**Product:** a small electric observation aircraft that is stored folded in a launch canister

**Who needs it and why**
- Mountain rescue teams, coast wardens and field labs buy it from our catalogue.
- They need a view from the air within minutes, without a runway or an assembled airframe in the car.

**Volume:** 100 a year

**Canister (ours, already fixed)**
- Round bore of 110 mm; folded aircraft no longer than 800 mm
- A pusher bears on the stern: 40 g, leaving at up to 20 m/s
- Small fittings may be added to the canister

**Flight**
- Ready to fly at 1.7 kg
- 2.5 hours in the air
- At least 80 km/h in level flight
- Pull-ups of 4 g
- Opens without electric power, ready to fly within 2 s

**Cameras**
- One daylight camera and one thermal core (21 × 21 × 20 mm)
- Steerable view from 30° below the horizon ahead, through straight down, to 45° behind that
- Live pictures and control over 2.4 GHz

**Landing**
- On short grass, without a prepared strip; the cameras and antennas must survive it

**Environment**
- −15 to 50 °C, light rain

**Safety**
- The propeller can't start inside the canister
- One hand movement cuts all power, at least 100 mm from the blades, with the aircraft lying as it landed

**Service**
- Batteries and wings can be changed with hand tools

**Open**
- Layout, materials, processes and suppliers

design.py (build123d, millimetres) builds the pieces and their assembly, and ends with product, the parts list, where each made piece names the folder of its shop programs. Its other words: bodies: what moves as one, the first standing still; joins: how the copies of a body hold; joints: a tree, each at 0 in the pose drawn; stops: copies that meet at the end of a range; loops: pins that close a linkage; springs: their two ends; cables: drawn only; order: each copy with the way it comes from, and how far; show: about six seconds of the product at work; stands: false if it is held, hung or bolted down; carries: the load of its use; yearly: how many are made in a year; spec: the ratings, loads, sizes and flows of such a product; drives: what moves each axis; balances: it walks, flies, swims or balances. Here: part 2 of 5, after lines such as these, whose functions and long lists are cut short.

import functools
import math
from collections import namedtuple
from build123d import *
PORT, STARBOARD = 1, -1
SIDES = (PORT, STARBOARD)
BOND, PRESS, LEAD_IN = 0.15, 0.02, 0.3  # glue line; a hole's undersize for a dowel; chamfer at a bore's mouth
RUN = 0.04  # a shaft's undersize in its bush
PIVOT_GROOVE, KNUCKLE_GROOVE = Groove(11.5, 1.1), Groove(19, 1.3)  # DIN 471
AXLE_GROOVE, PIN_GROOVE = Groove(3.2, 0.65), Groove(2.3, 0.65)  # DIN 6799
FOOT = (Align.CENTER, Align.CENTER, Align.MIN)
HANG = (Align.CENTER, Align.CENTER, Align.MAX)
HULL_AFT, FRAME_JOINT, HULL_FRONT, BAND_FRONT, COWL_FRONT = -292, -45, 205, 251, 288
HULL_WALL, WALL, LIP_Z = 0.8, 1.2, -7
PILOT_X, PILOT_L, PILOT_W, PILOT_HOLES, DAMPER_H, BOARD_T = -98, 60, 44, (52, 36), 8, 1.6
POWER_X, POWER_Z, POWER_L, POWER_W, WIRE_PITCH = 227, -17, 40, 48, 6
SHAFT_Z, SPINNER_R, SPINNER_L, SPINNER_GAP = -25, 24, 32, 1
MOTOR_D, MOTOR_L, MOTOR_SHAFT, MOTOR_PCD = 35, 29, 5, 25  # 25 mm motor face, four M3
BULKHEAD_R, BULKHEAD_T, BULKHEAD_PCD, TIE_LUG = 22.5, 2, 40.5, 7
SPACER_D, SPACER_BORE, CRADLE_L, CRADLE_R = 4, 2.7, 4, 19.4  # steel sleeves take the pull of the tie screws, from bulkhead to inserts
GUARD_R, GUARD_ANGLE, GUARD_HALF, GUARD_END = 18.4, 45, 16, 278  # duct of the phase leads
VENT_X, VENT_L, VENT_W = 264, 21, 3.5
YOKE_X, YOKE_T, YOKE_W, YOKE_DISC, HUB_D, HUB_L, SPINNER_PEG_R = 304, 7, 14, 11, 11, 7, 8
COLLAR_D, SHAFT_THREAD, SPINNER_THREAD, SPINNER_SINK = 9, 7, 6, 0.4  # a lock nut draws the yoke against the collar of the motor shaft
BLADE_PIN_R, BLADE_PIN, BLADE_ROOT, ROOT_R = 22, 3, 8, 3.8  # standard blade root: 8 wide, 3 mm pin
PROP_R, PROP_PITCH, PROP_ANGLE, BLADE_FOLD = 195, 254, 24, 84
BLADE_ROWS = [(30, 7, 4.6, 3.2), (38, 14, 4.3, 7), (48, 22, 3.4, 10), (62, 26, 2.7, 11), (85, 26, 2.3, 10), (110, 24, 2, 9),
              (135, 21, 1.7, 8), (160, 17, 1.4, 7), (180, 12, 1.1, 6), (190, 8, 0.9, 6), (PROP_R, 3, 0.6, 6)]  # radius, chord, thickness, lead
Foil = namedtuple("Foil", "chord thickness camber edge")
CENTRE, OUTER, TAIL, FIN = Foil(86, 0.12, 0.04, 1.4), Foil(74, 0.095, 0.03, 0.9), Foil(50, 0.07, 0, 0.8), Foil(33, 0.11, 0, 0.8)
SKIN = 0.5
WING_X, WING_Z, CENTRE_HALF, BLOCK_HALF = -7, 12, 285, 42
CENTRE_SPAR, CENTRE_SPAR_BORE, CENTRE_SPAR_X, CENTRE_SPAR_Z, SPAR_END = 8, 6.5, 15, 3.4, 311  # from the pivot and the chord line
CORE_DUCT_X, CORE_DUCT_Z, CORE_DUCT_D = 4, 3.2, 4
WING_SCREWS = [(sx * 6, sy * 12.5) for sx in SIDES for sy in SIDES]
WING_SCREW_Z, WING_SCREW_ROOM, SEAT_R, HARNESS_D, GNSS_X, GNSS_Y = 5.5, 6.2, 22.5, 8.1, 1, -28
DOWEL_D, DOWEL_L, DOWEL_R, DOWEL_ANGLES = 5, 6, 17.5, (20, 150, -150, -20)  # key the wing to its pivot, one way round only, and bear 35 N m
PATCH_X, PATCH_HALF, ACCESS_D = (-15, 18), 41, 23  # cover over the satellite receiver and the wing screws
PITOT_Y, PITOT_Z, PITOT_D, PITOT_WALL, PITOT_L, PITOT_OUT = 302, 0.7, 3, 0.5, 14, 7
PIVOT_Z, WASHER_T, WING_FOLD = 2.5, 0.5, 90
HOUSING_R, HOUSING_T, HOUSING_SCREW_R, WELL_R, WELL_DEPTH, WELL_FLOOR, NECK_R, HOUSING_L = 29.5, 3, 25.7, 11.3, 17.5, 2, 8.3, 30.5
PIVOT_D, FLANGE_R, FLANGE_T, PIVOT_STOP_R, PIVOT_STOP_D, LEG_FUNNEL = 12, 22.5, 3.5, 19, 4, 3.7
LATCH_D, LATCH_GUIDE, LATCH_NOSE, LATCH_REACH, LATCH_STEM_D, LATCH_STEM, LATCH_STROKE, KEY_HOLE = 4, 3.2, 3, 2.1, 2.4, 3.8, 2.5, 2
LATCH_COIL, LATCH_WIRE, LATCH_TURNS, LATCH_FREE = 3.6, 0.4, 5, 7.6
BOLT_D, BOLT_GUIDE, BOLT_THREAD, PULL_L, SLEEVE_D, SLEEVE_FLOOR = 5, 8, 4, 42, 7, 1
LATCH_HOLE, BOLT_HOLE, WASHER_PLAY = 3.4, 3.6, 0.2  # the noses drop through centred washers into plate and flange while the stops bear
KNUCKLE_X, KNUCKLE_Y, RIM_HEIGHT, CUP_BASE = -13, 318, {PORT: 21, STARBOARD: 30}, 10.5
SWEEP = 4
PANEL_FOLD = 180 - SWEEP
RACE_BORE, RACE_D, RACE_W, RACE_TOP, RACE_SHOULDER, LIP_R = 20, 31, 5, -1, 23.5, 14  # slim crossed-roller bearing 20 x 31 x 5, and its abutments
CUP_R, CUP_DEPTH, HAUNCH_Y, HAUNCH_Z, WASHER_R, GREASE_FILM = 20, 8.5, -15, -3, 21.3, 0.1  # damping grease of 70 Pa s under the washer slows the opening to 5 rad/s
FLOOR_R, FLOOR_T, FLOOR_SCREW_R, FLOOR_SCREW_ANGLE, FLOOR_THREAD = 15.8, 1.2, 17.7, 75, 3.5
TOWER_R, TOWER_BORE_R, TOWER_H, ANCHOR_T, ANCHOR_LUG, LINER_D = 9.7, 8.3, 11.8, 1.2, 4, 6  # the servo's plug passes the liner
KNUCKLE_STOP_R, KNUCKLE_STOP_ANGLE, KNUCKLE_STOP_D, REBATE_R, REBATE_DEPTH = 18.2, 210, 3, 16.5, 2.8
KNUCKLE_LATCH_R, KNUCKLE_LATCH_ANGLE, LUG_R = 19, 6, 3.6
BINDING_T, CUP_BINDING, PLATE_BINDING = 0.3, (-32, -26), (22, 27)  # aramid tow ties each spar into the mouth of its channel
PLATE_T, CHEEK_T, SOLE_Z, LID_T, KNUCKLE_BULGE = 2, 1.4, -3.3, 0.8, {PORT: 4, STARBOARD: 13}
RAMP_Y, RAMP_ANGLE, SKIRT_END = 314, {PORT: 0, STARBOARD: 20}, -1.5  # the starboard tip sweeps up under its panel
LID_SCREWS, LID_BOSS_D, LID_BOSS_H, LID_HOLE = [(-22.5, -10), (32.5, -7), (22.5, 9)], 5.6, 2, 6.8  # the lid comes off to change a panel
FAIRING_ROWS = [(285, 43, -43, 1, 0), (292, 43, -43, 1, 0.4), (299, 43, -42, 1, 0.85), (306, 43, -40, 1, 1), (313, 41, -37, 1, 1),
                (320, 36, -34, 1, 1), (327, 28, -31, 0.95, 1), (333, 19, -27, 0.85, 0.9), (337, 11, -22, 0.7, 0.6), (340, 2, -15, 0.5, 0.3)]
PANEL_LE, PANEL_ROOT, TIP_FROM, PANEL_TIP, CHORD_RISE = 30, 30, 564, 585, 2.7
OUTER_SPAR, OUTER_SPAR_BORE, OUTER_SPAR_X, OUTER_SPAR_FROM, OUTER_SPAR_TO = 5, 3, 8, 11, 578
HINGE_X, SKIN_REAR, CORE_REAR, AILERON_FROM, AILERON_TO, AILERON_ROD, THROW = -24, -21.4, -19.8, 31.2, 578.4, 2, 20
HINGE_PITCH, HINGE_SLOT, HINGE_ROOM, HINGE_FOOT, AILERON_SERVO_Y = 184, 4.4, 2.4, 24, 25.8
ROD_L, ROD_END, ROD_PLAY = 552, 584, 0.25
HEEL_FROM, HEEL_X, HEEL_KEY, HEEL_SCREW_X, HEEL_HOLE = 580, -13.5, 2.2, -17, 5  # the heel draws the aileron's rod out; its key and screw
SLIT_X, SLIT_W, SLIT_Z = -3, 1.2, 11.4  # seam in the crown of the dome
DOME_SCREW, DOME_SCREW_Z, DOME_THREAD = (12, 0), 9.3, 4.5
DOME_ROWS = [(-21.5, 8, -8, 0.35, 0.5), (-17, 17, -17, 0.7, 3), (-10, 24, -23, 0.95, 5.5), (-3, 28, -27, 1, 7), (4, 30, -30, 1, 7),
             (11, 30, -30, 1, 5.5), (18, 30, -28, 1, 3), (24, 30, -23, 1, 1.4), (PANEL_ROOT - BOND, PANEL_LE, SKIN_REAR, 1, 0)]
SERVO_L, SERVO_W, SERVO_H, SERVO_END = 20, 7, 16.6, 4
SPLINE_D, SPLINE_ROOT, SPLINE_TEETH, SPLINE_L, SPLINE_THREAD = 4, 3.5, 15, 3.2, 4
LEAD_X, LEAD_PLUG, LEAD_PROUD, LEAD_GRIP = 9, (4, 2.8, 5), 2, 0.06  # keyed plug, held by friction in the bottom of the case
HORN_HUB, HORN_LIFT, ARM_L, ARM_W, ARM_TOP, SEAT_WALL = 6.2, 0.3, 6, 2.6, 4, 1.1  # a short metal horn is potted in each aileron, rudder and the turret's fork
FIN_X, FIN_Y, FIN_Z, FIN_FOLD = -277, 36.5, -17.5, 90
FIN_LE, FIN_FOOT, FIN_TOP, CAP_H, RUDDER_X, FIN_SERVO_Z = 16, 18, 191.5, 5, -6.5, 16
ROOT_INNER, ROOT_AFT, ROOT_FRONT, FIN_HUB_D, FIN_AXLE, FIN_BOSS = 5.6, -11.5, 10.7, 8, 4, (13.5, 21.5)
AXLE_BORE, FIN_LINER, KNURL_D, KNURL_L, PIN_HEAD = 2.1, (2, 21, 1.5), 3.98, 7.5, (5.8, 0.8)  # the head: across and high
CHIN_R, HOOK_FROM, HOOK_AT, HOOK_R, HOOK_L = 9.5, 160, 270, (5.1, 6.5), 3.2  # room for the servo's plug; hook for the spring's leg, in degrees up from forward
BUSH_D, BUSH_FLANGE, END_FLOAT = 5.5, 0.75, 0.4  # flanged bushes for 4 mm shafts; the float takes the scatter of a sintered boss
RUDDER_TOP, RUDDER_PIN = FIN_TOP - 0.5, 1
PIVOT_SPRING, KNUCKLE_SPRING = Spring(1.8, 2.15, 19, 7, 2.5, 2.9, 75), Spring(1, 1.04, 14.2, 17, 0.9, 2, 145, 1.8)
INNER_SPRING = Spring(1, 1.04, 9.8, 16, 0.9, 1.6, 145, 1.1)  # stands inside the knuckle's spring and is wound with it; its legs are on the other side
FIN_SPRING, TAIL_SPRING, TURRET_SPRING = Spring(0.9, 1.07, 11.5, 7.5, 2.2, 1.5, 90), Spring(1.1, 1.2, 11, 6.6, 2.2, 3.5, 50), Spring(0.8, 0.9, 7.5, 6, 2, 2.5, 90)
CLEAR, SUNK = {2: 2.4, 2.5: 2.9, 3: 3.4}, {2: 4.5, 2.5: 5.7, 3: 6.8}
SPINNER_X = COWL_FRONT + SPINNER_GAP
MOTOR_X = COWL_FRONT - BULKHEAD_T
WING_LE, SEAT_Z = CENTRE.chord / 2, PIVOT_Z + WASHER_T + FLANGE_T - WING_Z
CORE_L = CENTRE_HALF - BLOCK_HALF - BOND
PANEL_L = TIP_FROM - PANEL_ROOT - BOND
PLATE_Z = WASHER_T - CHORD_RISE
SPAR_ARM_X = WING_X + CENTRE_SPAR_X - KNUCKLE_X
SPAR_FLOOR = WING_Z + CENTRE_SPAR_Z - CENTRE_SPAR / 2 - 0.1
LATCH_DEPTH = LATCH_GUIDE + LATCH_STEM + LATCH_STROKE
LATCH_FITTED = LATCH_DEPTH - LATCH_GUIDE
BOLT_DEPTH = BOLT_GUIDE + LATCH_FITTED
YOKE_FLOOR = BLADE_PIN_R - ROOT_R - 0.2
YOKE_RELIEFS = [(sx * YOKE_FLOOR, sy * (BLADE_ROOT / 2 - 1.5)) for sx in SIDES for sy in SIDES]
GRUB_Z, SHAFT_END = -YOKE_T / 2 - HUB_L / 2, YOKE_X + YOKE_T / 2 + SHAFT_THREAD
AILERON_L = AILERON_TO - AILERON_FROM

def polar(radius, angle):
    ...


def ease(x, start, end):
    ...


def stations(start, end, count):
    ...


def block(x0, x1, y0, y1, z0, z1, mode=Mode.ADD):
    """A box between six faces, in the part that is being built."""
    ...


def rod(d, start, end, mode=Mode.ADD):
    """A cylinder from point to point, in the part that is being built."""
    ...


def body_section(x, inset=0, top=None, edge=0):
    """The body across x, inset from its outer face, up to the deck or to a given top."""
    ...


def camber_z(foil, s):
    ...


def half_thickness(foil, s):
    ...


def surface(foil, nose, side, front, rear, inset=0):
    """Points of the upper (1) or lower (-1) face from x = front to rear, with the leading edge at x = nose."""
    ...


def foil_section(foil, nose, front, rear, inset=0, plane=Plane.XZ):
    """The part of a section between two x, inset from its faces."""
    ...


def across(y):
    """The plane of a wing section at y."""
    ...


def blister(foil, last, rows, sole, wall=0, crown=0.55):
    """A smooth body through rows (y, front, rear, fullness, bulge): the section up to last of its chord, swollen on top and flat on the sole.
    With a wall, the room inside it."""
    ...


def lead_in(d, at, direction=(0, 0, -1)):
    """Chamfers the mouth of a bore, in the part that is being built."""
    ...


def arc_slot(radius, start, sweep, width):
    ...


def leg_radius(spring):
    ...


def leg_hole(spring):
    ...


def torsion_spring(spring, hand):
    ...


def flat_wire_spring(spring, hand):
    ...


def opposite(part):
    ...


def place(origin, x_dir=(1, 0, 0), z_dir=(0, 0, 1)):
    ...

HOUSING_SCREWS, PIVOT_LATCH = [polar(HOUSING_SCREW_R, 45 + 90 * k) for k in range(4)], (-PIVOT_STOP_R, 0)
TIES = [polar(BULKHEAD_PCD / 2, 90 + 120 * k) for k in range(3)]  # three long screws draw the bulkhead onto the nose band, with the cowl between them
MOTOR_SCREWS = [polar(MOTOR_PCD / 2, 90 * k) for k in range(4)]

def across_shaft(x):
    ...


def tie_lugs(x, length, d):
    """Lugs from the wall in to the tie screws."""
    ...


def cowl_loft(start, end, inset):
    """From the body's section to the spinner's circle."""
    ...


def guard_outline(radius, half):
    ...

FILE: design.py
def make_cowl():
    """A grille at its back keeps slack leads off the motor's bell, and two noses on it hold the power board in its rails. Three cradles steady the spacers."""
    aft, spigot = BAND_FRONT, POWER_X + POWER_L / 2 + 0.1
    with BuildPart() as cradles:
        add(tie_lugs(MOTOR_X - CRADLE_L, CRADLE_L + 2, SPACER_D + 3))
        rod(2 * CRADLE_R, (aft, 0, SHAFT_Z), (COWL_FRONT, 0, SHAFT_Z), Mode.SUBTRACT)
    with BuildPart() as guard:
        extrude(across_shaft(aft) * guard_outline(GUARD_R, GUARD_HALF + 3), amount=GUARD_END - aft)
        extrude(across_shaft(aft) * guard_outline(GUARD_R + 0.9, GUARD_HALF), amount=GUARD_END - aft, mode=Mode.SUBTRACT)
    with BuildPart() as room:
        add(cowl_loft(aft + WALL, MOTOR_X + 1, WALL))
        add([guard.part, cradles.part], mode=Mode.SUBTRACT)
    with BuildPart() as cowl:
        add(cowl_loft(aft, COWL_FRONT, 0))
        extrude(body_section(BAND_FRONT + 0.5, WALL + 0.2, edge=1), amount=BAND_FRONT + 0.5 - spigot, dir=(-1, 0, 0))
        extrude(body_section(aft, 2 * WALL + 0.4, edge=1), amount=8, dir=(-1, 0, 0), mode=Mode.SUBTRACT)
        for s in SIDES:
            block(spigot, aft, s * (POWER_W / 2 - 5), s * (POWER_W / 2 + 2), POWER_Z - 1.2, POWER_Z + BOARD_T + 1.2)
        add([room.part, tie_lugs(spigot, BAND_FRONT - spigot, TIE_LUG + 0.5)], mode=Mode.SUBTRACT)
        rod(2 * BULKHEAD_R + 0.3, (MOTOR_X, 0, SHAFT_Z), (COWL_FRONT, 0, SHAFT_Z), Mode.SUBTRACT)
        with BuildSketch(across_shaft(BAND_FRONT)):
            with PolarLocations(11.5, 6):
                Circle(5)
            Circle(5)
            add(arc_slot(GUARD_R + 3.2, GUARD_ANGLE - 10, 20, 4))
        extrude(amount=2 * WALL, mode=Mode.SUBTRACT)
        for y, z in TIES:
            rod(SPACER_D + 0.3, (BAND_FRONT, y, SHAFT_Z + z), (MOTOR_X, y, SHAFT_Z + z), Mode.SUBTRACT)
        for normal in ((0, 1, 0), (0, 0, 1)):
            with BuildSketch(Plane((VENT_X, 0, SHAFT_Z), (1, 0, 0), normal)):  # cooling air for motor and controller
                RectangleRounded(VENT_W, VENT_L, 0.8)
            extrude(amount=40, both=True, mode=Mode.SUBTRACT)
    return cowl.part


def make_motor_bulkhead():
    with BuildPart() as plate:
        with BuildSketch():
            Circle(BULKHEAD_R)
            Circle(5, mode=Mode.SUBTRACT)
            with PolarLocations(MOTOR_PCD / 2, 4, 45):
                Circle(4, mode=Mode.SUBTRACT)
        extrude(amount=BULKHEAD_T)
        with Locations(*[(x, y, BULKHEAD_T) for x, y in MOTOR_SCREWS]):
            CounterSinkHole(CLEAR[3] / 2, SUNK[3] / 2, counter_sink_angle=90)
        with Locations(*[(x, y, BULKHEAD_T) for x, y in TIES]):
            Hole(CLEAR[2.5] / 2)
    return plate.part


def make_yoke():
    """Shaft along z, blades along x."""
    reach, floor = BLADE_PIN_R + YOKE_T / 2, YOKE_FLOOR
    with BuildPart() as yoke:
        with BuildSketch():
            RectangleRounded(2 * reach, YOKE_W, 1)
            Circle(YOKE_DISC)
            fillet([v for v in vertices() if abs(v.X) < YOKE_DISC and abs(v.Y) > 1], 3)
            with Locations(*[(s * (floor + 10), 0) for s in SIDES]):
                Rectangle(20, BLADE_ROOT + 0.2, mode=Mode.SUBTRACT)
            with Locations(*YOKE_RELIEFS):
                Circle(1.6, mode=Mode.SUBTRACT)
        extrude(amount=YOKE_T / 2, both=True)
        rod(HUB_D, (0, 0, 0), (0, 0, -YOKE_T / 2 - HUB_L))
        Hole(MOTOR_SHAFT / 2)
        lead_in(MOTOR_SHAFT, (0, 0, -YOKE_T / 2 - HUB_L), (0, 0, 1))
        with Locations(*[(0, s * SPINNER_PEG_R) for s in SIDES]):
            Hole(CLEAR[2] / 2)
        for s in SIDES:
            rod(BLADE_PIN, (s * BLADE_PIN_R, -YOKE_W, 0), (s * BLADE_PIN_R, YOKE_W, 0), Mode.SUBTRACT)
        rod(3, (0, 0, GRUB_Z), (HUB_D, 0, GRUB_Z), Mode.SUBTRACT)
    return yoke.part


BLADE_CLIP_Z = -YOKE_W / 2 - 0.1
BLADE_PIN_END = BLADE_CLIP_Z - 1.5


def make_blade_pin():
    return headed_pin(BLADE_PIN, BLADE_PIN_END, YOKE_W / 2, PIN_HEAD, 0, PIN_GROOVE, BLADE_CLIP_Z)


def spinner_body(inset):
    with BuildPart() as body:
        with BuildSketch(Plane.XZ):
            with BuildLine():
                r, length = SPINNER_R - inset, SPINNER_L - inset
                nose = Bezier((r, 0), (r - 1, length * 0.45), (r * 0.62, length), (0, length))
                Polyline(nose @ 1, (0, 0), nose @ 0)
            make_face()
        revolve(axis=Axis.Z)
    return body.part


def make_spinner():
    """Two pegs clock it on the yoke, and a screw in the end of the motor shaft holds it."""
    seat, end = YOKE_X + YOKE_T / 2 - SPINNER_X, SHAFT_END - SPINNER_X
    with BuildPart() as room:
        add(spinner_body(WALL))
        rod(6.5, (0, 0, end), (0, 0, SPINNER_L), Mode.SUBTRACT)
        for s in SIDES:
            rod(5.5, (0, s * SPINNER_PEG_R, seat), (0, s * SPINNER_PEG_R, SPINNER_L), Mode.SUBTRACT)
            rod(CLEAR[2] - 0.2, (0, s * SPINNER_PEG_R, seat), (0, s * SPINNER_PEG_R, seat - 3), Mode.SUBTRACT)
    with BuildPart() as spinner:
        add(spinner_body(0))
        add(room.part, mode=Mode.SUBTRACT)
        rod(2 * SPINNER_R - 2, (0, 0, 0), (0, 0, 2), Mode.SUBTRACT)  # clears the heads of the tie screws
        for s in SIDES:
            with BuildSketch(Plane.YZ.offset(s * 6)):
                RectangleRounded(2 * (0.3 - BLADE_PIN_END), 2 * seat + 2, 2)
            extrude(amount=s * SPINNER_R, mode=Mode.SUBTRACT)
        with Locations((0, 0, SPINNER_L - SPINNER_SINK)):
            CounterSinkHole(CLEAR[2] / 2, SUNK[2] / 2, counter_sink_angle=90)
    return spinner.part


def make_blade():
    """About its pin: x outward, z forward. A heel on the root stops it open."""
    sections = []
    for radius, chord, thickness, lead in BLADE_ROWS:
        twist = math.degrees(math.atan2(PROP_PITCH, 2 * math.pi * radius)) * ease(radius, 22, 50)
        with BuildSketch(Plane.YZ.offset(radius - BLADE_PIN_R)) as section:
            with Locations(Pos(0, lead) * Rot(0, 0, twist)):
                add(foil_section(Foil(chord, thickness / chord, 0.03, 0.3), chord / 2, chord / 2, -chord / 2, plane=Plane.XY))
        sections.append(section.sketch)
    with BuildPart() as vane:
        loft(sections)
    with BuildPart() as blade:
        with BuildSketch(Plane.XZ):
            Circle(ROOT_R)
            Polygon((-ROOT_R - 0.2, 1.5), (2, -ROOT_R + 0.7), (10, 0.6), (10, 6.9), (1, ROOT_R + 0.1), (-ROOT_R - 0.2, ROOT_R - 0.6), align=None)
        extrude(amount=BLADE_ROOT / 2, both=True)
        add(vane.part)
        rod(BLADE_PIN + 0.1, (0, -BLADE_ROOT, 0), (0, BLADE_ROOT, 0), Mode.SUBTRACT)
    return blade.part


# ---------------------------------------------------------------- centre wing, about its pivot and chord line
def skin(foil, nose, rear, side, length):
    """Upper (1) or lower (-1) skin; the two meet in a glue line at the leading edge."""
    outer, inner = (surface(foil, nose, side, nose, rear, inset) for inset in (0, SKIN))
    with BuildPart() as shell:
        with BuildSketch(*[across(s * length / 2) for s in SIDES]):
            with BuildLine():
                Spline(outer)
                Spline(inner)
                Line(outer[0], inner[0])
                Line(outer[-1], inner[-1])
            make_face()
            with Locations((nose, 0)):
                Rectangle(3, BOND, mode=Mode.SUBTRACT)
        loft()
    return shell.part


def make_centre_upper_skin():
    with BuildPart() as shell:
        add(skin(CENTRE, WING_LE, -WING_LE, 1, 2 * CENTRE_HALF - 2 * BOND))
        with Locations(*WING_SCREWS):
            Hole(WING_SCREW_ROOM / 2)
        with Locations((GNSS_X, GNSS_Y)):
            Hole(ACCESS_D / 2)
    return shell.part


def patch_face(lift, past=0):
    return surface(CENTRE, WING_LE, 1, PATCH_X[1] + past, PATCH_X[0] - past, -lift)


def make_receiver_cover():
    """It is stuck on with tape, and peels off."""
    inner, outer = patch_face(0.05), patch_face(0.05 + SKIN)
    with BuildPart() as cover:
        with BuildSketch(Plane.XZ):
            with BuildLine():
                Spline(outer)
                Spline(inner)
                Line(outer[0], inner[0])
                Line(outer[-1], inner[-1])
            make_face()
        extrude(amount=PATCH_HALF, both=True)
    return cover.part


def make_centre_lower_skin():
    with BuildPart() as shell:
        add(skin(CENTRE, WING_LE, -WING_LE, -1, 2 * CENTRE_HALF - 2 * BOND))
        with Locations(*WING_SCREWS):
            Hole(CLEAR[3] / 2)
        Hole(HARNESS_D / 2)
    return shell.part


def core(foil, nose, front, rear, length, duct=False):
    """Solid rigid foam between the skins, with a groove for leads."""
    with BuildPart() as foam:
        extrude(foil_section(foil, nose, front, rear, SKIN + 0.05), amount=length / 2, both=True)
        if duct:
            with BuildSketch(Plane.XZ):
                SlotCenterPoint((CORE_DUCT_X, CORE_DUCT_Z + 4), (CORE_DUCT_X, CORE_DUCT_Z), CORE_DUCT_D)
            extrude(amount=length, both=True, mode=Mode.SUBTRACT)
    return foam.part


def make_centre_nose_core():
    return core(CENTRE, WING_LE, WING_LE - 2, CENTRE_SPAR_X + CENTRE_SPAR / 2 + 0.1, 2 * (CENTRE_HALF - BOND))


def make_centre_rear_core():
    return core(CENTRE, WING_LE, CENTRE_SPAR_X - CENTRE_SPAR / 2 - 0.1, 10 - WING_LE, CORE_L - BOND, duct=True)


def make_hard_point():
    """Bonded behind the spar; it takes the wing screws, the leads and the satellite receiver."""
    with BuildPart() as point:
        extrude(foil_section(CENTRE, WING_LE, CENTRE_SPAR_X - CENTRE_SPAR / 2 - 0.1, -22, SKIN + 0.15), amount=BLOCK_HALF, both=True)
        for x, y in WING_SCREWS:
            rod(CLEAR[3], (x, y, -5), (x, y, 10), Mode.SUBTRACT)
            rod(WING_SCREW_ROOM, (x, y, WING_SCREW_Z), (x, y, 10), Mode.SUBTRACT)
        block(-4.5, 7, -6, 6, -5, 10, Mode.SUBTRACT)
        block(-2, 2, -20, 20, 1, 10, Mode.SUBTRACT)  # leads pass between the screws
        for s in SIDES:
            block(-12, 9.5, s * 18.5, s * (BLOCK_HALF - 1.5), 0.6, 10, Mode.SUBTRACT)
        block(CORE_DUCT_X - 2.5, CORE_DUCT_X + 2.5, -BLOCK_HALF, -30, 1, 10, Mode.SUBTRACT)
        block(CORE_DUCT_X - 2.5, CORE_DUCT_X + 2.5, BLOCK_HALF, 30, 1, 10, Mode.SUBTRACT)
        block(-16, -9.5, -8, 8, -5, 10, Mode.SUBTRACT)
    return point.part


DOWELS = [polar(DOWEL_R, angle) for angle in DOWEL_ANGLES]


def make_wing_seat():
    """Fits the wing's hollow underside to the pivot flange, and takes its dowels in reamed holes."""
    with BuildPart() as seat:
        rod(2 * SEAT_R, (0, 0, SEAT_Z), (0, 0, 1))
        extrude(foil_section(CENTRE, WING_LE, SEAT_R + 2, -SEAT_R - 2, -0.05), amount=SEAT_R + 2, both=True, mode=Mode.SUBTRACT)
        Hole(HARNESS_D / 2)
        with Locations(*WING_SCREWS):
            Hole(CLEAR[3] / 2)
        with Locations(*[(s * 10, 0) for s in SIDES]):
            Hole(3.5)
        with Locations(*DOWELS):
            Hole((DOWEL_D + PRESS) / 2)
        for x, y in DOWELS:
            lead_in(DOWEL_D + PRESS, (x, y, SEAT_Z), (0, 0, 1))
    return seat.part


# ---------------------------------------------------------------- wing pivot
PIVOT_STOP = polar(PIVOT_STOP_R, WING_FOLD / 2)
PIVOT_CLIP_Z = -HOUSING_L - 1.05
PIVOT_END, FLANGE_TOP = PIVOT_CLIP_Z - 2.6, WASHER_T + FLANGE_T


def clip_groove(d, groove, clip):
    """Down from z = clip, in the pin that is being built."""
    rod(d, (0, 0, clip), (0, 0, clip - groove.width), Mode.SUBTRACT)
    rod(groove.d, (0, 0, clip), (0, 0, clip - groove.width))


def headed_pin(d, end, shoulder, head, bore, groove, clip, seat=0):
    """A turned pin along z: a chamfered end, a clip's groove that begins at clip, a seat for a press fit, and a head."""
    with BuildPart() as pin:
        rod(d - RUN, (0, 0, end), (0, 0, shoulder))
        chamfer(pin.edges().group_by(Axis.Z)[0], LEAD_IN)
        clip_groove(d, groove, clip)
        if seat:
            rod(d, (0, 0, shoulder - seat), (0, 0, shoulder))
        if head:
            rod(head[0], (0, 0, shoulder), (0, 0, shoulder + head[1]))
        if bore:
            Hole(bore / 2)
    return pin.part


def pivot_slot_outline():
    return arc_slot(PIVOT_STOP_R, -WING_FOLD / 2 + 0.3, WING_FOLD - 0.6, PIVOT_STOP_D + 0.2)


def make_pivot_housing():
    with BuildPart() as housing:
        with BuildSketch(Plane.XZ):
            Polygon((WELL_R, 0), (WELL_R, -WELL_DEPTH), (PIVOT_D / 2 + 1, -WELL_DEPTH), (PIVOT_D / 2 + 1, -HOUSING_L), (NECK_R, -HOUSING_L),
                    (NECK_R, -WELL_DEPTH - WELL_FLOOR), (WELL_R + WALL, -WELL_DEPTH - WELL_FLOOR), (WELL_R + WALL, -HOUSING_T),
                    (HOUSING_R, -HOUSING_T), (HOUSING_R, 0), align=None)
        revolve(axis=Axis.Z)
        lead_in(PIVOT_D + 2, (0, 0, -HOUSING_L), (0, 0, 1))
        with Locations(*HOUSING_SCREWS):
            CounterSinkHole(CLEAR[2.5] / 2, SUNK[2.5] / 2, counter_sink_angle=90)
        with Locations(PIVOT_LATCH):
            Hole((SLEEVE_D - PRESS) / 2)
        with Locations((leg_radius(PIVOT_SPRING), 0)):
            Hole(leg_hole(PIVOT_SPRING) / 2)
        extrude(pivot_slot_outline(), amount=-HOUSING_T, mode=Mode.SUBTRACT)
    return housing.part


def make_pivot_shaft():
    """It goes down onto the slack spring, whose leg finds a funnel, and is turned by its dowels through the preload. Only then are stop pin and latch pressed in."""
    with BuildPart() as shaft:
        add(headed_pin(PIVOT_D, PIVOT_END, WASHER_T, (2 * FLANGE_R, FLANGE_T), HARNESS_D, PIVOT_GROOVE, PIVOT_CLIP_Z))
        with Locations(*WING_SCREWS):
            Hole(1.5)
        with Locations(PIVOT_STOP):
            Hole((PIVOT_STOP_D - PRESS) / 2)
        with Locations(PIVOT_LATCH):
            Hole(BOLT_HOLE / 2)
        with Locations(*DOWELS):
            Hole((DOWEL_D - PRESS) / 2)
        with Locations(place((leg_radius(PIVOT_SPRING), 0, WASHER_T), z_dir=(0, 0, -1))):
            CounterSinkHole(leg_hole(PIVOT_SPRING) / 2, LEG_FUNNEL / 2, counter_sink_angle=90)
    return shaft.part


def thrust_washer(radius, seat_d, stop, stop_d, *holes):
    """Centred on its seat, it turns with the stop pin; the latch rides on it until its hole comes round."""
    with BuildPart() as washer:
        with BuildSketch():
            Circle(radius)
            for at, d in (((0, 0), seat_d + WASHER_PLAY), (stop, stop_d + 0.1), *holes):
                with Locations(at):
                    Circle(d / 2, mode=Mode.SUBTRACT)
        extrude(amount=WASHER_T)
    return washer.part


def make_pivot_washer():
    return thrust_washer(FLANGE_R, PIVOT_D, PIVOT_STOP, PIVOT_STOP_D, (PIVOT_LATCH, BOLT_HOLE + 0.4), ((leg_radius(PIVOT_SPRING), 0), LEG_FUNNEL))


def make_pivot_spring():
    return torsion_spring(PIVOT_SPRING, -1)


def make_latch_pin():
    """Its shoulder stops under the thrust washer, its stem on the floor of the bore."""
    with BuildPart() as pin:
        rod(LATCH_NOSE, (0, 0, 0), (0, 0, LATCH_REACH))
        chamfer(pin.edges().group_by(Axis.Z)[-1], LEAD_IN)
        rod(LATCH_D - RUN, (0, 0, 0), (0, 0, -LATCH_GUIDE))
        rod(LATCH_STEM_D, (0, 0, 0), (0, 0, -LATCH_GUIDE - LATCH_STEM))
    return pin.part

def make_latch_sleeve():
    """Pressed into the pivot housing from below; it guides the bolt over its whole stroke."""
    with BuildPart() as sleeve:
        Cylinder(SLEEVE_D / 2, HOUSING_T, align=HANG)
        chamfer(sleeve.edges().group_by(Axis.Z)[-1], LEAD_IN)
        rod(SLEEVE_D + 1, (0, 0, -HOUSING_T), (0, 0, -BOLT_DEPTH - SLEEVE_FLOOR))
        for d, depth in ((BOLT_D, BOLT_GUIDE + LATCH_STROKE), (LATCH_D, BOLT_DEPTH), (CLEAR[2], BOLT_DEPTH + SLEEVE_FLOOR)):
            Hole(d / 2, depth)
    return sleeve.part


def make_latch_bolt():
    with BuildPart() as bolt:
        rod(LATCH_NOSE, (0, 0, 0), (0, 0, LATCH_REACH))
        chamfer(bolt.edges().group_by(Axis.Z)[-1], LEAD_IN)
        rod(BOLT_D - RUN, (0, 0, 0), (0, 0, -BOLT_GUIDE))
        rod(2, (0, 0, -BOLT_GUIDE), (0, 0, BOLT_THREAD + 0.8 - BOLT_GUIDE), Mode.SUBTRACT)
    return bolt.part


def make_latch_spring():
    with BuildPart() as coil:
        Cylinder(LATCH_COIL / 2, LATCH_FITTED, align=FOOT)
        Hole(LATCH_COIL / 2 - LATCH_WIRE)
    return coil.part


# ---------------------------------------------------------------- knuckles; the starboard one stands a panel's thickness higher
KNUCKLE_STOP = polar(KNUCKLE_STOP_R, KNUCKLE_STOP_ANGLE)
CUP_LATCH, PLATE_LATCH = polar(KNUCKLE_LATCH_R, KNUCKLE_LATCH_ANGLE), polar(KNUCKLE_LATCH_R, KNUCKLE_LATCH_ANGLE + SWEEP)
FLOOR_SCREWS = [polar(FLOOR_SCREW_R, angle) for angle in (FLOOR_SCREW_ANGLE, 180, -FLOOR_SCREW_ANGLE)]
RACE_BOTTOM, ARM_HALF = RACE_TOP - RACE_W, CENTRE_SPAR / 2 + 0.1 + CHEEK_T
SPIGOT_END, LINER_L = 0.2 - CUP_DEPTH, TOWER_H + CUP_DEPTH + FLOOR_T


def head_outline(play=0):
    """The ring round the bearing, and the lug of the latch."""
    with BuildSketch() as outline:
        Circle(CUP_R)
        with Locations(CUP_LATCH):
            Circle(LUG_R)
        fillet([v for v in outline.vertices() if v.X > 0 and abs(math.hypot(v.X, v.Y) - CUP_R) < 0.01 and abs(v.Y) > 0.1], 2.2)
        if play:
            offset(amount=play)
    return outline.sketch


def arm_outline(play=0, root=CENTRE_HALF + BOND - KNUCKLE_Y):
    """The cup with the arm that is bonded to the centre spar."""
    inner, outer = SPAR_ARM_X - ARM_HALF, SPAR_ARM_X + ARM_HALF
    with BuildSketch() as outline:
        Circle(CUP_R)
        Polygon((inner, -50), (outer, -50), (outer, -2), polar(CUP_R, 35), (0, 0), (inner, -5), align=None)
        fillet(outline.vertices().sort_by_distance((inner, -12))[0], 4.2)
        with Locations((inner - 5, root)):
            Rectangle(30, 50, align=(Align.MIN, Align.MAX), mode=Mode.SUBTRACT)
        Circle(CUP_R)
        if play:
            offset(amount=play)
    return outline.sketch


def rebate_outline():
    """The stop pin's way round the cup, ended by two flanks."""
    flank = math.degrees(math.asin(KNUCKLE_STOP_D / 2 / KNUCKLE_STOP_R))
    last = KNUCKLE_STOP_ANGLE - SWEEP + flank
    with BuildSketch() as rebate:
        Circle(CUP_R + 3)
        Circle(REBATE_R, mode=Mode.SUBTRACT)
        Polygon((0, 0), *[polar(2 * CUP_R, angle) for angle in stations(last - PANEL_FOLD - 2 * flank, last, 4)], align=None, mode=Mode.INTERSECT)
        fillet([v for v in rebate.vertices() if abs(math.hypot(v.X, v.Y) - REBATE_R) < 0.01], 1.55)
    return rebate.sketch


def spar_channel_outline():
    with BuildSketch() as channel:
        with Locations((SPAR_ARM_X, SPAR_END - KNUCKLE_Y + 2.2)):
            RectangleRounded(CENTRE_SPAR + 0.2, 34, 2.1, align=(Align.CENTER, Align.MAX))
    return channel.sketch


def cup(side):
    base, floor = CUP_BASE - RIM_HEIGHT[side], SPAR_FLOOR - RIM_HEIGHT[side]
    with BuildPart() as body:
        for outline, top in ((head_outline(), -GREASE_FILM), (arm_outline(), floor + CENTRE_SPAR), (arm_outline(root=HAUNCH_Y), HAUNCH_Z)):
            extrude(outline.moved(Pos(0, 0, base)), amount=top - base)
        extrude(spar_channel_outline().moved(Pos(0, 0, floor)), amount=-floor, mode=Mode.SUBTRACT)
        extrude(rebate_outline(), amount=REBATE_DEPTH, dir=(0, 0, -1), mode=Mode.SUBTRACT)
        block(-30, SPAR_ARM_X - ARM_HALF, -40, 30, base, -CUP_DEPTH, Mode.SUBTRACT)
        rod(2 * FLOOR_R + 0.6, (0, 0, base), (0, 0, -CUP_DEPTH), Mode.SUBTRACT)
        if side == STARBOARD:
            block(0, 30, SKIRT_END, 30, base, -LATCH_DEPTH - 1, Mode.SUBTRACT)
        Hole(LIP_R)
        rod(RACE_D, (0, 0, -CUP_DEPTH), (0, 0, RACE_TOP), Mode.SUBTRACT)
        lead_in(RACE_D, (0, 0, -CUP_DEPTH), (0, 0, 1))
        rod(LATCH_D, (*CUP_LATCH, 0), (*CUP_LATCH, -LATCH_DEPTH), Mode.SUBTRACT)
        for x, y in FLOOR_SCREWS:
            rod(2, (x, y, -CUP_DEPTH), (x, y, FLOOR_THREAD - CUP_DEPTH), Mode.SUBTRACT)
    return body.part


def make_port_cup():
    return cup(PORT)


def make_starboard_cup():
    return opposite(cup(STARBOARD))


def floor_outline():
    with BuildSketch() as outline:
        Circle(FLOOR_R)
        for x, y in FLOOR_SCREWS:
            SlotCenterPoint((x / 2, y / 2), (x, y), 2 * (CUP_R - FLOOR_SCREW_R))
        fillet([v for v in outline.vertices() if abs(math.hypot(v.X, v.Y) - FLOOR_R) < 0.01 and min(math.dist((v.X, v.Y), at) for at in FLOOR_SCREWS) < 5], 2.1)
    return outline.sketch


def make_knuckle_floor():
    """Its rim clamps the bearing's outer ring, and it holds the springs' lower legs."""
    with BuildPart() as floor:
        rod(RACE_D - 0.2, (0, 0, 0), (0, 0, RACE_BOTTOM + CUP_DEPTH))
        Hole(LIP_R)
        extrude(floor_outline(), amount=FLOOR_T, dir=(0, 0, -1))
        Hole(LINER_D / 2 + 0.25)
        with Locations(*FLOOR_SCREWS):
            Hole(CLEAR[2] / 2)
        with Locations((-leg_radius(KNUCKLE_SPRING), 0)):
            Hole(leg_hole(KNUCKLE_SPRING) / 2)
        with Locations((leg_radius(INNER_SPRING), 0)):
            Hole(leg_hole(INNER_SPRING) / 2 + 0.15)  # takes the corners of the wire's bend too
    return floor.part


def make_spring_anchor():
    """A pin spanner turns it through the springs' preload, until its lugs drop into the notches of the tower."""
    with BuildPart() as anchor:
        with BuildSketch():
            Circle(TOWER_BORE_R - 0.15)
            Rectangle(2 * TOWER_R - 0.4, ANCHOR_LUG)
            Circle(LINER_D / 2 + 0.05, mode=Mode.SUBTRACT)
            with GridLocations(0, 11, 1, 2):
                Circle(1, mode=Mode.SUBTRACT)
            with Locations((-leg_radius(KNUCKLE_SPRING), 0)):
                Circle(leg_hole(KNUCKLE_SPRING) / 2, mode=Mode.SUBTRACT)
            with Locations((leg_radius(INNER_SPRING), 0)):
                Circle(leg_hole(INNER_SPRING) / 2, mode=Mode.SUBTRACT)
        extrude(amount=ANCHOR_T)
    return anchor.part


def make_binding(width, height, start, end):
    """Round a spar and its channel, from the channel's underside."""
    with BuildPart() as binding:
        with BuildSketch(Plane.XZ), Locations((0, height / 2)):
            RectangleRounded(width + 2 * BINDING_T, height + 2 * BINDING_T, BINDING_T)
            Rectangle(width, height, mode=Mode.SUBTRACT)
        extrude(amount=(end - start) / 2, both=True)
    return binding.part


def lid_outline(play=0):
    with BuildSketch() as outline:
        Polygon((-26.5, -23), (44, -23), (44, -9), (26, 12.5), (9, 21), (-8, 21), (-22, 9), (-26.5, -8), align=None)
        fillet(outline.vertices(), 5)
        if play:
            offset(amount=play)
    return outline.sketch


def ramp(lift):
    return Plane((0, RAMP_Y, SOLE_Z + lift), z_dir=(0, *polar(1, 90 + RAMP_ANGLE[STARBOARD])))


def under_ramp(side, play, low, high):
    """The lid's outline, between two heights above the sole and its ramp."""
    run, rise = polar(30, RAMP_ANGLE[side])
    ridge = [(CENTRE_HALF, SOLE_Z), (RAMP_Y, SOLE_Z), (RAMP_Y + run, SOLE_Z + rise)]
    with BuildPart() as layer:
        with BuildSketch(Plane.YZ):
            Polygon(*[(y, z + low) for y, z in ridge], *[(y, z + high) for y, z in ridge[::-1]], align=None)
        extrude(amount=WING_LE + 5, both=True)
        extrude(lid_outline(play).moved(Pos(KNUCKLE_X - WING_X, KNUCKLE_Y, -10)), amount=30, mode=Mode.INTERSECT)
    return layer.part


def lid_seats(side, hand=PORT):
    """Where the lid's screws stand, square to the sole or its ramp, with z into the fairing."""
    seats = []
    for x, y in LID_SCREWS:
        past = max(0, KNUCKLE_Y + y - RAMP_Y)
        slope = RAMP_ANGLE[side] if past else 0
        seats.append(Pos(KNUCKLE_X - WING_X + x, hand * (KNUCKLE_Y + y), SOLE_Z + past * math.tan(math.radians(slope))) * Rot(hand * slope, 0, 0))
    return seats


def fairing_rows(side):
    return [(*row[:4], row[4] * KNUCKLE_BULGE[side]) for row in FAIRING_ROWS]


def lid(side):
    with BuildPart() as cover:
        add(under_ramp(side, 0, 0, LID_T))
        add(blister(CENTRE, 1, fairing_rows(side), SOLE_Z - 1), mode=Mode.INTERSECT)
        with Locations(*lid_seats(side)):
            Cylinder(LID_BOSS_D / 2, LID_BOSS_H, align=FOOT)
            with Locations(Rot(180, 0, 0)):
                CounterSinkHole(CLEAR[2] / 2, SUNK[2] / 2, LID_BOSS_H, 90)
    return cover.part


def make_port_lid():
    return lid(PORT)


def make_starboard_lid():
    return opposite(lid(STARBOARD))


def fairing(side):
    """The thickened end of the centre wing; the cup goes in from below."""
    centre, arm_top = Vector(KNUCKLE_X - WING_X, KNUCKLE_Y), SPAR_FLOOR + CENTRE_SPAR + 0.2 - WING_Z
    rows, top, nose = fairing_rows(side), RIM_HEIGHT[side] - WING_Z - 0.2, WING_LE + PITOT_OUT - PITOT_L
    wrapped = ARM_HALF + BINDING_T + 0.2
    with BuildPart() as room:
        add(blister(CENTRE, 1, rows[:-2], SOLE_Z - 0.1, 1.6))
        block(-50, 50, CENTRE_HALF + WALL, KNUCKLE_Y + LID_SCREWS[-1][1] - 2, -9, top - WALL, Mode.INTERSECT)
        block(CENTRE_SPAR_X, 50, PITOT_Y - 6.4, PITOT_Y + 6.4, -9, PITOT_Z + 3.6, Mode.SUBTRACT)
        with Locations(*lid_seats(side)):
            Cylinder(LID_BOSS_D / 2 + WALL, 50, mode=Mode.SUBTRACT)
        if side == STARBOARD:
            split(bisect_by=ramp(1.6))
    with BuildPart() as body:
        add(blister(CENTRE, 1, rows, SOLE_Z - 0.1))
        split(bisect_by=Plane.XY.offset(top), keep=Keep.BOTTOM)
        add(room.part, mode=Mode.SUBTRACT)
        for outline, height in ((head_outline(BOND), 30), (arm_outline(0.2), arm_top), (arm_outline(0.2, HAUNCH_Y), top + HAUNCH_Z + 0.4)):
            extrude(outline.moved(Pos(centre + (0, 0, -9))), amount=height + 9, mode=Mode.SUBTRACT)
        block(CENTRE_SPAR_X - wrapped, CENTRE_SPAR_X + wrapped, CENTRE_HALF - 1, KNUCKLE_Y + CUP_BINDING[1] + 0.5, -9, arm_top + BINDING_T, Mode.SUBTRACT)
        block(CORE_DUCT_X - 3, CORE_DUCT_X + 3, CENTRE_HALF - 1, CENTRE_HALF + 16, 0.6, CORE_DUCT_Z + 2.5, Mode.SUBTRACT)  # way of the leads
        block(CORE_DUCT_X - 5, CORE_DUCT_X + 7, CENTRE_HALF + 10.5, CENTRE_HALF + 22, -9, CORE_DUCT_Z, Mode.SUBTRACT)
        block(CENTRE_SPAR_X, nose + 0.2, PITOT_Y - 5.2, PITOT_Y + 5.2, -9, PITOT_Z + 2.4, Mode.SUBTRACT)  # room for the airspeed sensor
        if side == PORT:
            rod(PITOT_D + 0.1, (nose, PITOT_Y, PITOT_Z), (WING_LE + 1, PITOT_Y, PITOT_Z), Mode.SUBTRACT)
        else:
            split(bisect_by=ramp(-0.1))
        add(under_ramp(side, 0.2, -3, LID_T), mode=Mode.SUBTRACT)
        with Locations(*lid_seats(side)):
            Cylinder(LID_BOSS_D / 2 + 0.25, LID_BOSS_H, align=FOOT, mode=Mode.SUBTRACT)
            Cylinder(1.5, LID_HOLE, align=FOOT, mode=Mode.SUBTRACT)
    return body.part


def make_port_fairing():
    return fairing(PORT)


def make_starboard_fairing():
    return opposite(fairing(STARBOARD))


def make_pitot_tube():
    with BuildPart() as tube:
        Cylinder(PITOT_D / 2, PITOT_L, align=FOOT)
        Hole(PITOT_D / 2 - PITOT_WALL)
    return tube.part


def make_knuckle_washer():
    return thrust_washer(WASHER_R, RACE_SHOULDER, KNUCKLE_STOP, KNUCKLE_STOP_D, (PLATE_LATCH, LATCH_HOLE + 0.1))


def make_port_knuckle_spring():
    return flat_wire_spring(KNUCKLE_SPRING, -1)


def make_starboard_knuckle_spring():
    return flat_wire_spring(KNUCKLE_SPRING, 1)


def make_port_inner_spring():
    return flat_wire_spring(INNER_SPRING, -1)


def make_starboard_inner_spring():
    return flat_wire_spring(INNER_SPRING, 1)


# ---------------------------------------------------------------- outer panels, about the knuckle axis and the chord line
HINGE_S = (PANEL_LE - HINGE_X) / OUTER.chord
HINGE_Z, AILERON_R = camber_z(OUTER, HINGE_S), half_thickness(OUTER, HINGE_S)
CHEEK_TOP, TOWER_TOP, CHEEK_HALF = PLATE_Z + PLATE_T + OUTER_SPAR, TOWER_H - CHORD_RISE, OUTER_SPAR / 2 + 0.05 + CHEEK_T


def aileron_servo(side=PORT):
    return place((HINGE_X, side * AILERON_SERVO_Y, HINGE_Z), z_dir=(0, side, 0))


def hub_outline(play=0):
    """What stands on the plate: the tower's foot with webs to the two cheeks, and the boss of the stop pin."""
    inner, outer, web, flank = OUTER_SPAR_X - CHEEK_HALF, OUTER_SPAR_X + CHEEK_HALF, PLATE_BINDING[0] - 2.5, DOME_SCREW[0] + 2.5
    with BuildSketch() as outline:
        Circle(TOWER_R)
        Polygon((0, 0), polar(TOWER_R, -55), (flank, -2), (flank, 12), (outer, web), (outer, PANEL_ROOT - 1), (inner, PANEL_ROOT - 1), (inner, web), polar(TOWER_R, 120), align=None)
        with Locations(KNUCKLE_STOP):
            Circle(KNUCKLE_STOP_D)
        if play:
            offset(amount=play)
    return outline.sketch


def plate_outline(play=0):
    notch = (HINGE_X + SERVO_L - SERVO_END + 1.2, AILERON_SERVO_Y - SERVO_H - SPLINE_L - 1.2)  # the servo slides off its spline in it
    with BuildSketch() as outline:
        Circle(CUP_R)
        with Locations((OUTER_SPAR_X, 0)):
            Rectangle(2 * CHEEK_HALF, PANEL_ROOT - 1, align=(Align.CENTER, Align.MIN))
        fillet([outline.vertices().sort_by_distance((OUTER_SPAR_X + s * CHEEK_HALF, CUP_R - 2))[0] for s in SIDES], 2.2)
        with Locations(notch):
            Rectangle(30, 30, align=(Align.MAX, Align.MIN), mode=Mode.SUBTRACT)
        with Locations(PLATE_LATCH):
            Circle(LUG_R)
        add(hub_outline())
        if play:
            offset(amount=play)
    return outline.sketch


def outer_channel_outline():
    with BuildSketch() as channel:
        with Locations((OUTER_SPAR_X, OUTER_SPAR_FROM - 2.2)):
            RectangleRounded(OUTER_SPAR + 0.1, 26, 2.1, align=(Align.CENTER, Align.MIN))
    return channel.sketch


def notches_outline():
    with BuildSketch() as notches:
        RectangleRounded(2 * TOWER_R + 6, ANCHOR_LUG + 0.2, 2, rotation=SWEEP)
    return notches.sketch


@functools.cache
def make_port_plate():
    """One piece from the spar's channel to the spigot in the bearing; the springs stand in its hollow tower."""
    level = lambda z: (0, 0, z - CHORD_RISE)
    with BuildPart() as plate:
        rod(RACE_BORE, level(SPIGOT_END), level(RACE_TOP))
        chamfer(plate.edges().group_by(Axis.Z)[0], LEAD_IN)
        clip_groove(RACE_BORE, KNUCKLE_GROOVE, RACE_BOTTOM - CHORD_RISE)
        rod(RACE_SHOULDER, level(RACE_TOP), level(WASHER_T))
        extrude(plate_outline().moved(Pos(0, 0, PLATE_Z)), amount=PLATE_T)
        extrude(hub_outline().moved(Pos(0, 0, PLATE_Z)), amount=CHEEK_TOP - PLATE_Z)
        rod(2 * TOWER_R, (0, 0, CHEEK_TOP), (0, 0, TOWER_TOP))
        extrude(outer_channel_outline().moved(Pos(0, 0, CHEEK_TOP)), amount=-OUTER_SPAR, mode=Mode.SUBTRACT)
        extrude(notches_outline().moved(Pos(0, 0, TOWER_TOP)), amount=-ANCHOR_T, mode=Mode.SUBTRACT)
        Hole(TOWER_BORE_R)
        with Locations(KNUCKLE_STOP):
            Hole((KNUCKLE_STOP_D - PRESS) / 2)
        with Locations(PLATE_LATCH):
            Hole(LATCH_HOLE / 2)
        rod(2, (*DOME_SCREW, CHEEK_TOP), (*DOME_SCREW, CHEEK_TOP - DOME_THREAD), Mode.SUBTRACT)
    return plate.part


def make_starboard_plate():
    return opposite(make_port_plate())


@functools.cache
def make_port_dome():
    """Covers the spring's anchor and holds the aileron servo; one screw holds it on the hub."""
    rear, front, foot = HINGE_X - SERVO_END, HINGE_X + SERVO_L - SERVO_END, AILERON_SERVO_Y - SERVO_H
    wrapped, leg = CHEEK_HALF + BINDING_T + 0.2, polar(leg_radius(KNUCKLE_SPRING), 180 + SWEEP)
    with BuildPart() as bay:
        block(rear - 1.1, front + 1.1, 3, AILERON_SERVO_Y + 0.1, PLATE_Z + 0.3, HINGE_Z + SERVO_W / 2 + 1.1)
        fillet([e for e in bay.edges() if e.center().Z > 0], 1.2)
    with BuildPart() as dome:
        add(blister(OUTER, (PANEL_LE - SKIN_REAR) / OUTER.chord, DOME_ROWS, PLATE_Z + 0.25))
        add(bay.part)
        extrude(plate_outline(0.2).moved(Pos(0, 0, -5)), amount=PLATE_Z + PLATE_T + 5.1, mode=Mode.SUBTRACT)
        extrude(hub_outline(0.25).moved(Pos(0, 0, -5)), amount=CHEEK_TOP + 5, mode=Mode.SUBTRACT)
        rod(2 * TOWER_R + 0.4, (0, 0, -5), (0, 0, TOWER_TOP + 0.1), Mode.SUBTRACT)
        block(OUTER_SPAR_X - OUTER_SPAR / 2 - 0.2, OUTER_SPAR_X + OUTER_SPAR / 2 + 0.2, OUTER_SPAR_FROM, PANEL_ROOT, -5, CHEEK_TOP + 0.1, Mode.SUBTRACT)
        block(OUTER_SPAR_X - wrapped, OUTER_SPAR_X + wrapped, PLATE_BINDING[0] - 0.3, PLATE_BINDING[1] + 0.3, -5, CHEEK_TOP + BINDING_T + 0.1, Mode.SUBTRACT)
        rod(3, (*leg, 0), (*leg, TOWER_TOP + KNUCKLE_SPRING.high - 0.3), Mode.SUBTRACT)
        with BuildSketch(Plane.XY.offset(CHEEK_TOP)):  # way of the lead
            SlotCenterPoint((-5.5, 1.5), (0, 0), 4)
        extrude(amount=TOWER_TOP + 1.3 - CHEEK_TOP, mode=Mode.SUBTRACT)
        block(HINGE_X + LEAD_X - 2.6, front, foot - 7, foot, -5, CHEEK_TOP + 2, Mode.SUBTRACT)  # the servo's plug
        block(SLIT_X - SLIT_W / 2, SLIT_X + SLIT_W / 2, 0, PANEL_ROOT, SLIT_Z, 20, Mode.SUBTRACT)
        rod(KEY_HOLE, (*PLATE_LATCH, -5), (*PLATE_LATCH, 20), Mode.SUBTRACT)
        rod(CLEAR[2], (*DOME_SCREW, 0), (*DOME_SCREW, 20), Mode.SUBTRACT)
        rod(4.4, (*DOME_SCREW, DOME_SCREW_Z), (*DOME_SCREW, 20), Mode.SUBTRACT)
        block(rear - 0.15, front + 0.15, foot - 0.15, AILERON_SERVO_Y + 0.15, -5, HINGE_Z + SERVO_W / 2 + 0.1, Mode.SUBTRACT)
        block(-50, HINGE_X + SPLINE_D / 2 + 1.5, AILERON_SERVO_Y, PANEL_ROOT, -5, 15, Mode.SUBTRACT)
    return dome.part


def make_starboard_dome():
    return opposite(make_port_dome())


def make_outer_upper_skin():
    return skin(OUTER, PANEL_LE, SKIN_REAR, 1, PANEL_L)


def make_outer_lower_skin():
    return skin(OUTER, PANEL_LE, SKIN_REAR, -1, PANEL_L)


def make_outer_nose_core():
    return core(OUTER, PANEL_LE, PANEL_LE - 2, OUTER_SPAR_X + OUTER_SPAR / 2 + 0.1, PANEL_L)


def make_outer_rear_core():
    return core(OUTER, PANEL_LE, OUTER_SPAR_X - OUTER_SPAR / 2 - 0.1, CORE_REAR, PANEL_L)


HEEL_SCREW_Z = camber_z(OUTER, (PANEL_LE - HEEL_SCREW_X) / OUTER.chord)


def tip_section():
    return foil_section(OUTER, PANEL_LE, PANEL_LE, PANEL_LE - OUTER.chord, plane=across(PANEL_TIP))


def heel_room(play=0):
    """The tip's trailing corner, and a key that keeps the heel from turning on its screw."""
    with BuildPart() as room:
        block(-50, HEEL_X + play, HEEL_FROM, PANEL_TIP, -9, 9)
        block(HEEL_X, HEEL_X + HEEL_KEY + play, HEEL_FROM, PANEL_TIP, HEEL_SCREW_Z - HEEL_KEY / 2 - play, HEEL_SCREW_Z + HEEL_KEY / 2 + play)
    return room.part


@functools.cache
def make_port_tip():
    half = OUTER_SPAR / 2 + 0.05
    with BuildPart() as tip:
        extrude(tip_section(), amount=PANEL_TIP - TIP_FROM, dir=(0, -1, 0))
        block(-50, SKIN_REAR + 0.2, 0, PANEL_TIP, -9, 9, Mode.SUBTRACT)
        add(heel_room(0.1), mode=Mode.SUBTRACT)
        block(OUTER_SPAR_X - half, OUTER_SPAR_X + half, 0, OUTER_SPAR_TO + 0.3, CHEEK_TOP - OUTER_SPAR - 0.05, CHEEK_TOP + 0.05, Mode.SUBTRACT)
        block(HEEL_X + HEEL_KEY + 1.5, OUTER_SPAR_X - half - 2, 0, PANEL_TIP - 2, 0.3, 3.3, Mode.SUBTRACT)
        rod(3, (HEEL_SCREW_X, HEEL_FROM, HEEL_SCREW_Z), (HEEL_SCREW_X, HEEL_FROM - HEEL_HOLE, HEEL_SCREW_Z), Mode.SUBTRACT)
    return tip.part


def make_starboard_tip():
    return opposite(make_port_tip())


@functools.cache
def make_port_heel():
    """The aileron's rod is bonded into it; with its screw out, both are drawn outboard and the aileron is free."""
    with BuildPart() as heel:
        extrude(tip_section(), amount=PANEL_TIP - HEEL_FROM, dir=(0, -1, 0))
        add(heel_room(), mode=Mode.INTERSECT)
        rod(AILERON_ROD + ROD_PLAY, (HINGE_X, HEEL_FROM, HINGE_Z), (HINGE_X, ROD_END, HINGE_Z), Mode.SUBTRACT)
        with Locations(place((HEEL_SCREW_X, PANEL_TIP, HEEL_SCREW_Z), z_dir=(0, 1, 0))):
            CounterSinkHole(CLEAR[2] / 2, SUNK[2] / 2, counter_sink_angle=90)
    return heel.part


def make_starboard_heel():
    return opposite(make_port_heel())


def flap_section(foil, nose, hinge, plane):
    """What lies behind a hinge line, with a round nose."""
    upper, lower = (surface(foil, nose, side, hinge, nose - foil.chord) for side in SIDES)
    with BuildSketch(plane) as section:
        with BuildLine():
            Spline(upper)
            Spline(lower)
            Line(upper[-1], lower[-1])
            ThreePointArc(upper[0], (upper[0] + lower[0]) / 2 + ((upper[0] - lower[0]).length / 2, 0), lower[0])
        make_face()
    return section.sketch


def aileron_void(play=0):
    return foil_section(OUTER, PANEL_LE, HINGE_X - 3.2 - play, HINGE_X - 15 + play, SKIN + play)


def aileron_profile():
    with BuildPart() as profile:
        extrude(flap_section(OUTER, PANEL_LE, HINGE_X, Plane.XZ), amount=AILERON_L / 2, both=True)
        extrude(aileron_void(), amount=AILERON_L, both=True, mode=Mode.SUBTRACT)
        rod(AILERON_ROD + ROD_PLAY, (HINGE_X, -AILERON_L, HINGE_Z), (HINGE_X, AILERON_L, HINGE_Z), Mode.SUBTRACT)
    return profile.part


def make_aileron():
    with BuildPart() as aileron:
        add(aileron_profile())
        for s in SIDES:
            block(HINGE_X - HINGE_ROOM, 0, (s * HINGE_PITCH - HINGE_SLOT) / 2, (s * HINGE_PITCH + HINGE_SLOT) / 2, -9, 9, Mode.SUBTRACT)
    return aileron.part


def make_aileron_hinge():
    """About the hinge line; its foot is bonded between the skins."""
    with BuildPart() as hinge:
        extrude(foil_section(OUTER, PANEL_LE, CORE_REAR - 0.1, SKIN_REAR + 0.1, SKIN + 0.1).moved(Pos(-HINGE_X, 0, -HINGE_Z)), amount=HINGE_FOOT / 2, both=True)
        block(0, CORE_REAR - HINGE_X - 0.5, -1.2, 1.2, -1.2, 1.2)
        rod(4, (0, -1.2, 0), (0, 1.2, 0))
        rod(AILERON_ROD + 0.2, (0, -2, 0), (0, 2, 0), Mode.SUBTRACT)
    return hinge.part


def horn_outline(play=0):
    """The hub and arm of a short horn, about the servo's output."""
    with BuildSketch() as outline:
        Circle(HORN_HUB / 2 + play)
        SlotCenterPoint(((ARM_W / 2 - ARM_L) / 2, 0), (0, 0), ARM_W + 2 * play)
    return outline.sketch


def horn_pocket(servo):
    with BuildPart() as pocket:
        extrude(horn_outline(0.1), amount=ARM_TOP + 0.1)
    return pocket.part.moved(servo)


def horn_boss(servo, start):
    """Cheeks round the horn's arm, from so far above the servo's case."""
    with BuildPart() as boss:
        with BuildSketch(Plane.XY.offset(start)):
            SlotCenterToCenter(ARM_L - 1.5 * ARM_W, ARM_W + 2 * SEAT_WALL + 0.2)
        extrude(amount=ARM_TOP + 0.1 + SEAT_WALL - start)
    return boss.part.moved(servo * Pos(-(ARM_L + ARM_W / 2) / 2, 0, 0))


@functools.cache
def make_port_aileron_root():
    """The aileron's inner hinge keeps its horn on the spline."""
    start = HORN_LIFT + 0.1
    with BuildPart() as root:
        extrude(flap_section(OUTER, PANEL_LE, HINGE_X, across(AILERON_FROM - 0.1)), amount=AILERON_FROM - 0.1 - AILERON_SERVO_Y - start, dir=(0, -1, 0))
        extrude(aileron_void(0.08).moved(Pos(0, AILERON_FROM - 1, 0)), amount=8, dir=(0, 1, 0))
        add(horn_boss(aileron_servo(), start))
        add(horn_pocket(aileron_servo()), mode=Mode.SUBTRACT)
    return root.part


def make_starboard_aileron_root():
    return opposite(make_port_aileron_root())


# ---------------------------------------------------------------- fins, about their hinge axis
RUDDER_R = half_thickness(FIN, (FIN_LE - RUDDER_X) / FIN.chord)
FIN_REAR = RUDDER_X + RUDDER_R + 0.4
HUB_END, KNURL_SEAT = FIN_BOSS[1] + BUSH_FLANGE + 0.05 - FIN_Y, KNURL_D - 0.08


@functools.cache
def make_port_fin():
    """The rudder's servo lies in the root and folds with the fin. It goes in from outboard with its plug on, which hangs in a hollow chin."""
    clear = RUDDER_X + SPLINE_D / 2 + 1.5
    with BuildSketch(Plane.XY.offset(FIN_SERVO_Z + 1.5)) as foot:
        with Locations(((clear + ROOT_FRONT) / 2, (SERVO_W / 2 - ROOT_INNER) / 2)):
            Rectangle(ROOT_FRONT - clear, SERVO_W / 2 + ROOT_INNER)
    with BuildSketch(Plane.XY.offset(FIN_FOOT + 8)) as neck:
        with Locations((clear + 6, 0)):
            Rectangle(10, 2)
    with BuildPart() as fin:
        with BuildSketch(across(SERVO_W / 2)):
            with Locations(((ROOT_AFT + ROOT_FRONT) / 2, (FIN_SERVO_Z - 0.1) / 2)):
                Rectangle(ROOT_FRONT - ROOT_AFT, SERVO_H + 2.5)
            fillet(vertices().group_by(Axis.Y)[0], 1)
            Circle(CHIN_R)
        extrude(amount=SERVO_W / 2 + ROOT_INNER)
        rod(2 * leg_radius(FIN_SPRING) + 3, (0, -ROOT_INNER, 0), (0, -SERVO_W / 2, 0))
        rod(FIN_HUB_D, (0, -ROOT_INNER, 0), (0, HUB_END, 0))
        loft([foot.sketch, neck.sketch], ruled=True)
        extrude(foil_section(FIN, FIN_LE, FIN_LE, FIN_REAR, plane=Plane.XY.offset(FIN_FOOT + 3)), amount=FIN_TOP - FIN_FOOT - 3, dir=(0, 0, 1))
        block(RUDDER_X - SERVO_END - 0.1, RUDDER_X + SERVO_L - SERVO_END + 0.1, -SERVO_W / 2 - 0.1, 9, FIN_SERVO_Z - SERVO_H - 0.1, FIN_SERVO_Z + 0.1, Mode.SUBTRACT)
        block(-20, clear, -9, 9, FIN_SERVO_Z, FIN_FOOT + 3, Mode.SUBTRACT)
        rod(KNURL_SEAT, (0, HUB_END, 0), (0, HUB_END + KNURL_L, 0), Mode.SUBTRACT)
        lead_in(KNURL_SEAT, (0, HUB_END, 0), (0, 1, 0))
        rod(2 * (CHIN_R - WALL), (0, -SERVO_W / 2 - 0.1, 0), (0, SERVO_W, 0), Mode.SUBTRACT)
        rod(AXLE_BORE + 0.4, (0, HUB_END, 0), (0, 0, 0), Mode.SUBTRACT)  # the servo's lead leaves through the axle
        with BuildSketch(across(HUB_END + KNURL_L)):
            SlotCenterPoint((0, -0.9), (0, 0), AXLE_BORE + 0.4)
        extrude(amount=SERVO_W, dir=(0, 1, 0), mode=Mode.SUBTRACT)
        rod(leg_hole(FIN_SPRING), (0, -ROOT_INNER, leg_radius(FIN_SPRING)), (0, 0, leg_radius(FIN_SPRING)), Mode.SUBTRACT)
        block(2, 10, -0.6, 0.6, FIN_TOP - 4.3, FIN_TOP, Mode.SUBTRACT)
    return fin.part


def make_starboard_fin():
    return opposite(make_port_fin())


def make_fin_cap():
    with BuildPart() as cap:
        extrude(foil_section(FIN, FIN_LE, FIN_LE, RUDDER_X - 1.6, plane=Plane.XY), amount=CAP_H, dir=(0, 0, 1))
        block(2.1, 9.9, -0.5, 0.5, -4, 0)
        rod(RUDDER_PIN + 0.2, (RUDDER_X, 0, 0), (RUDDER_X, 0, 3.5), Mode.SUBTRACT)
    return cap.part
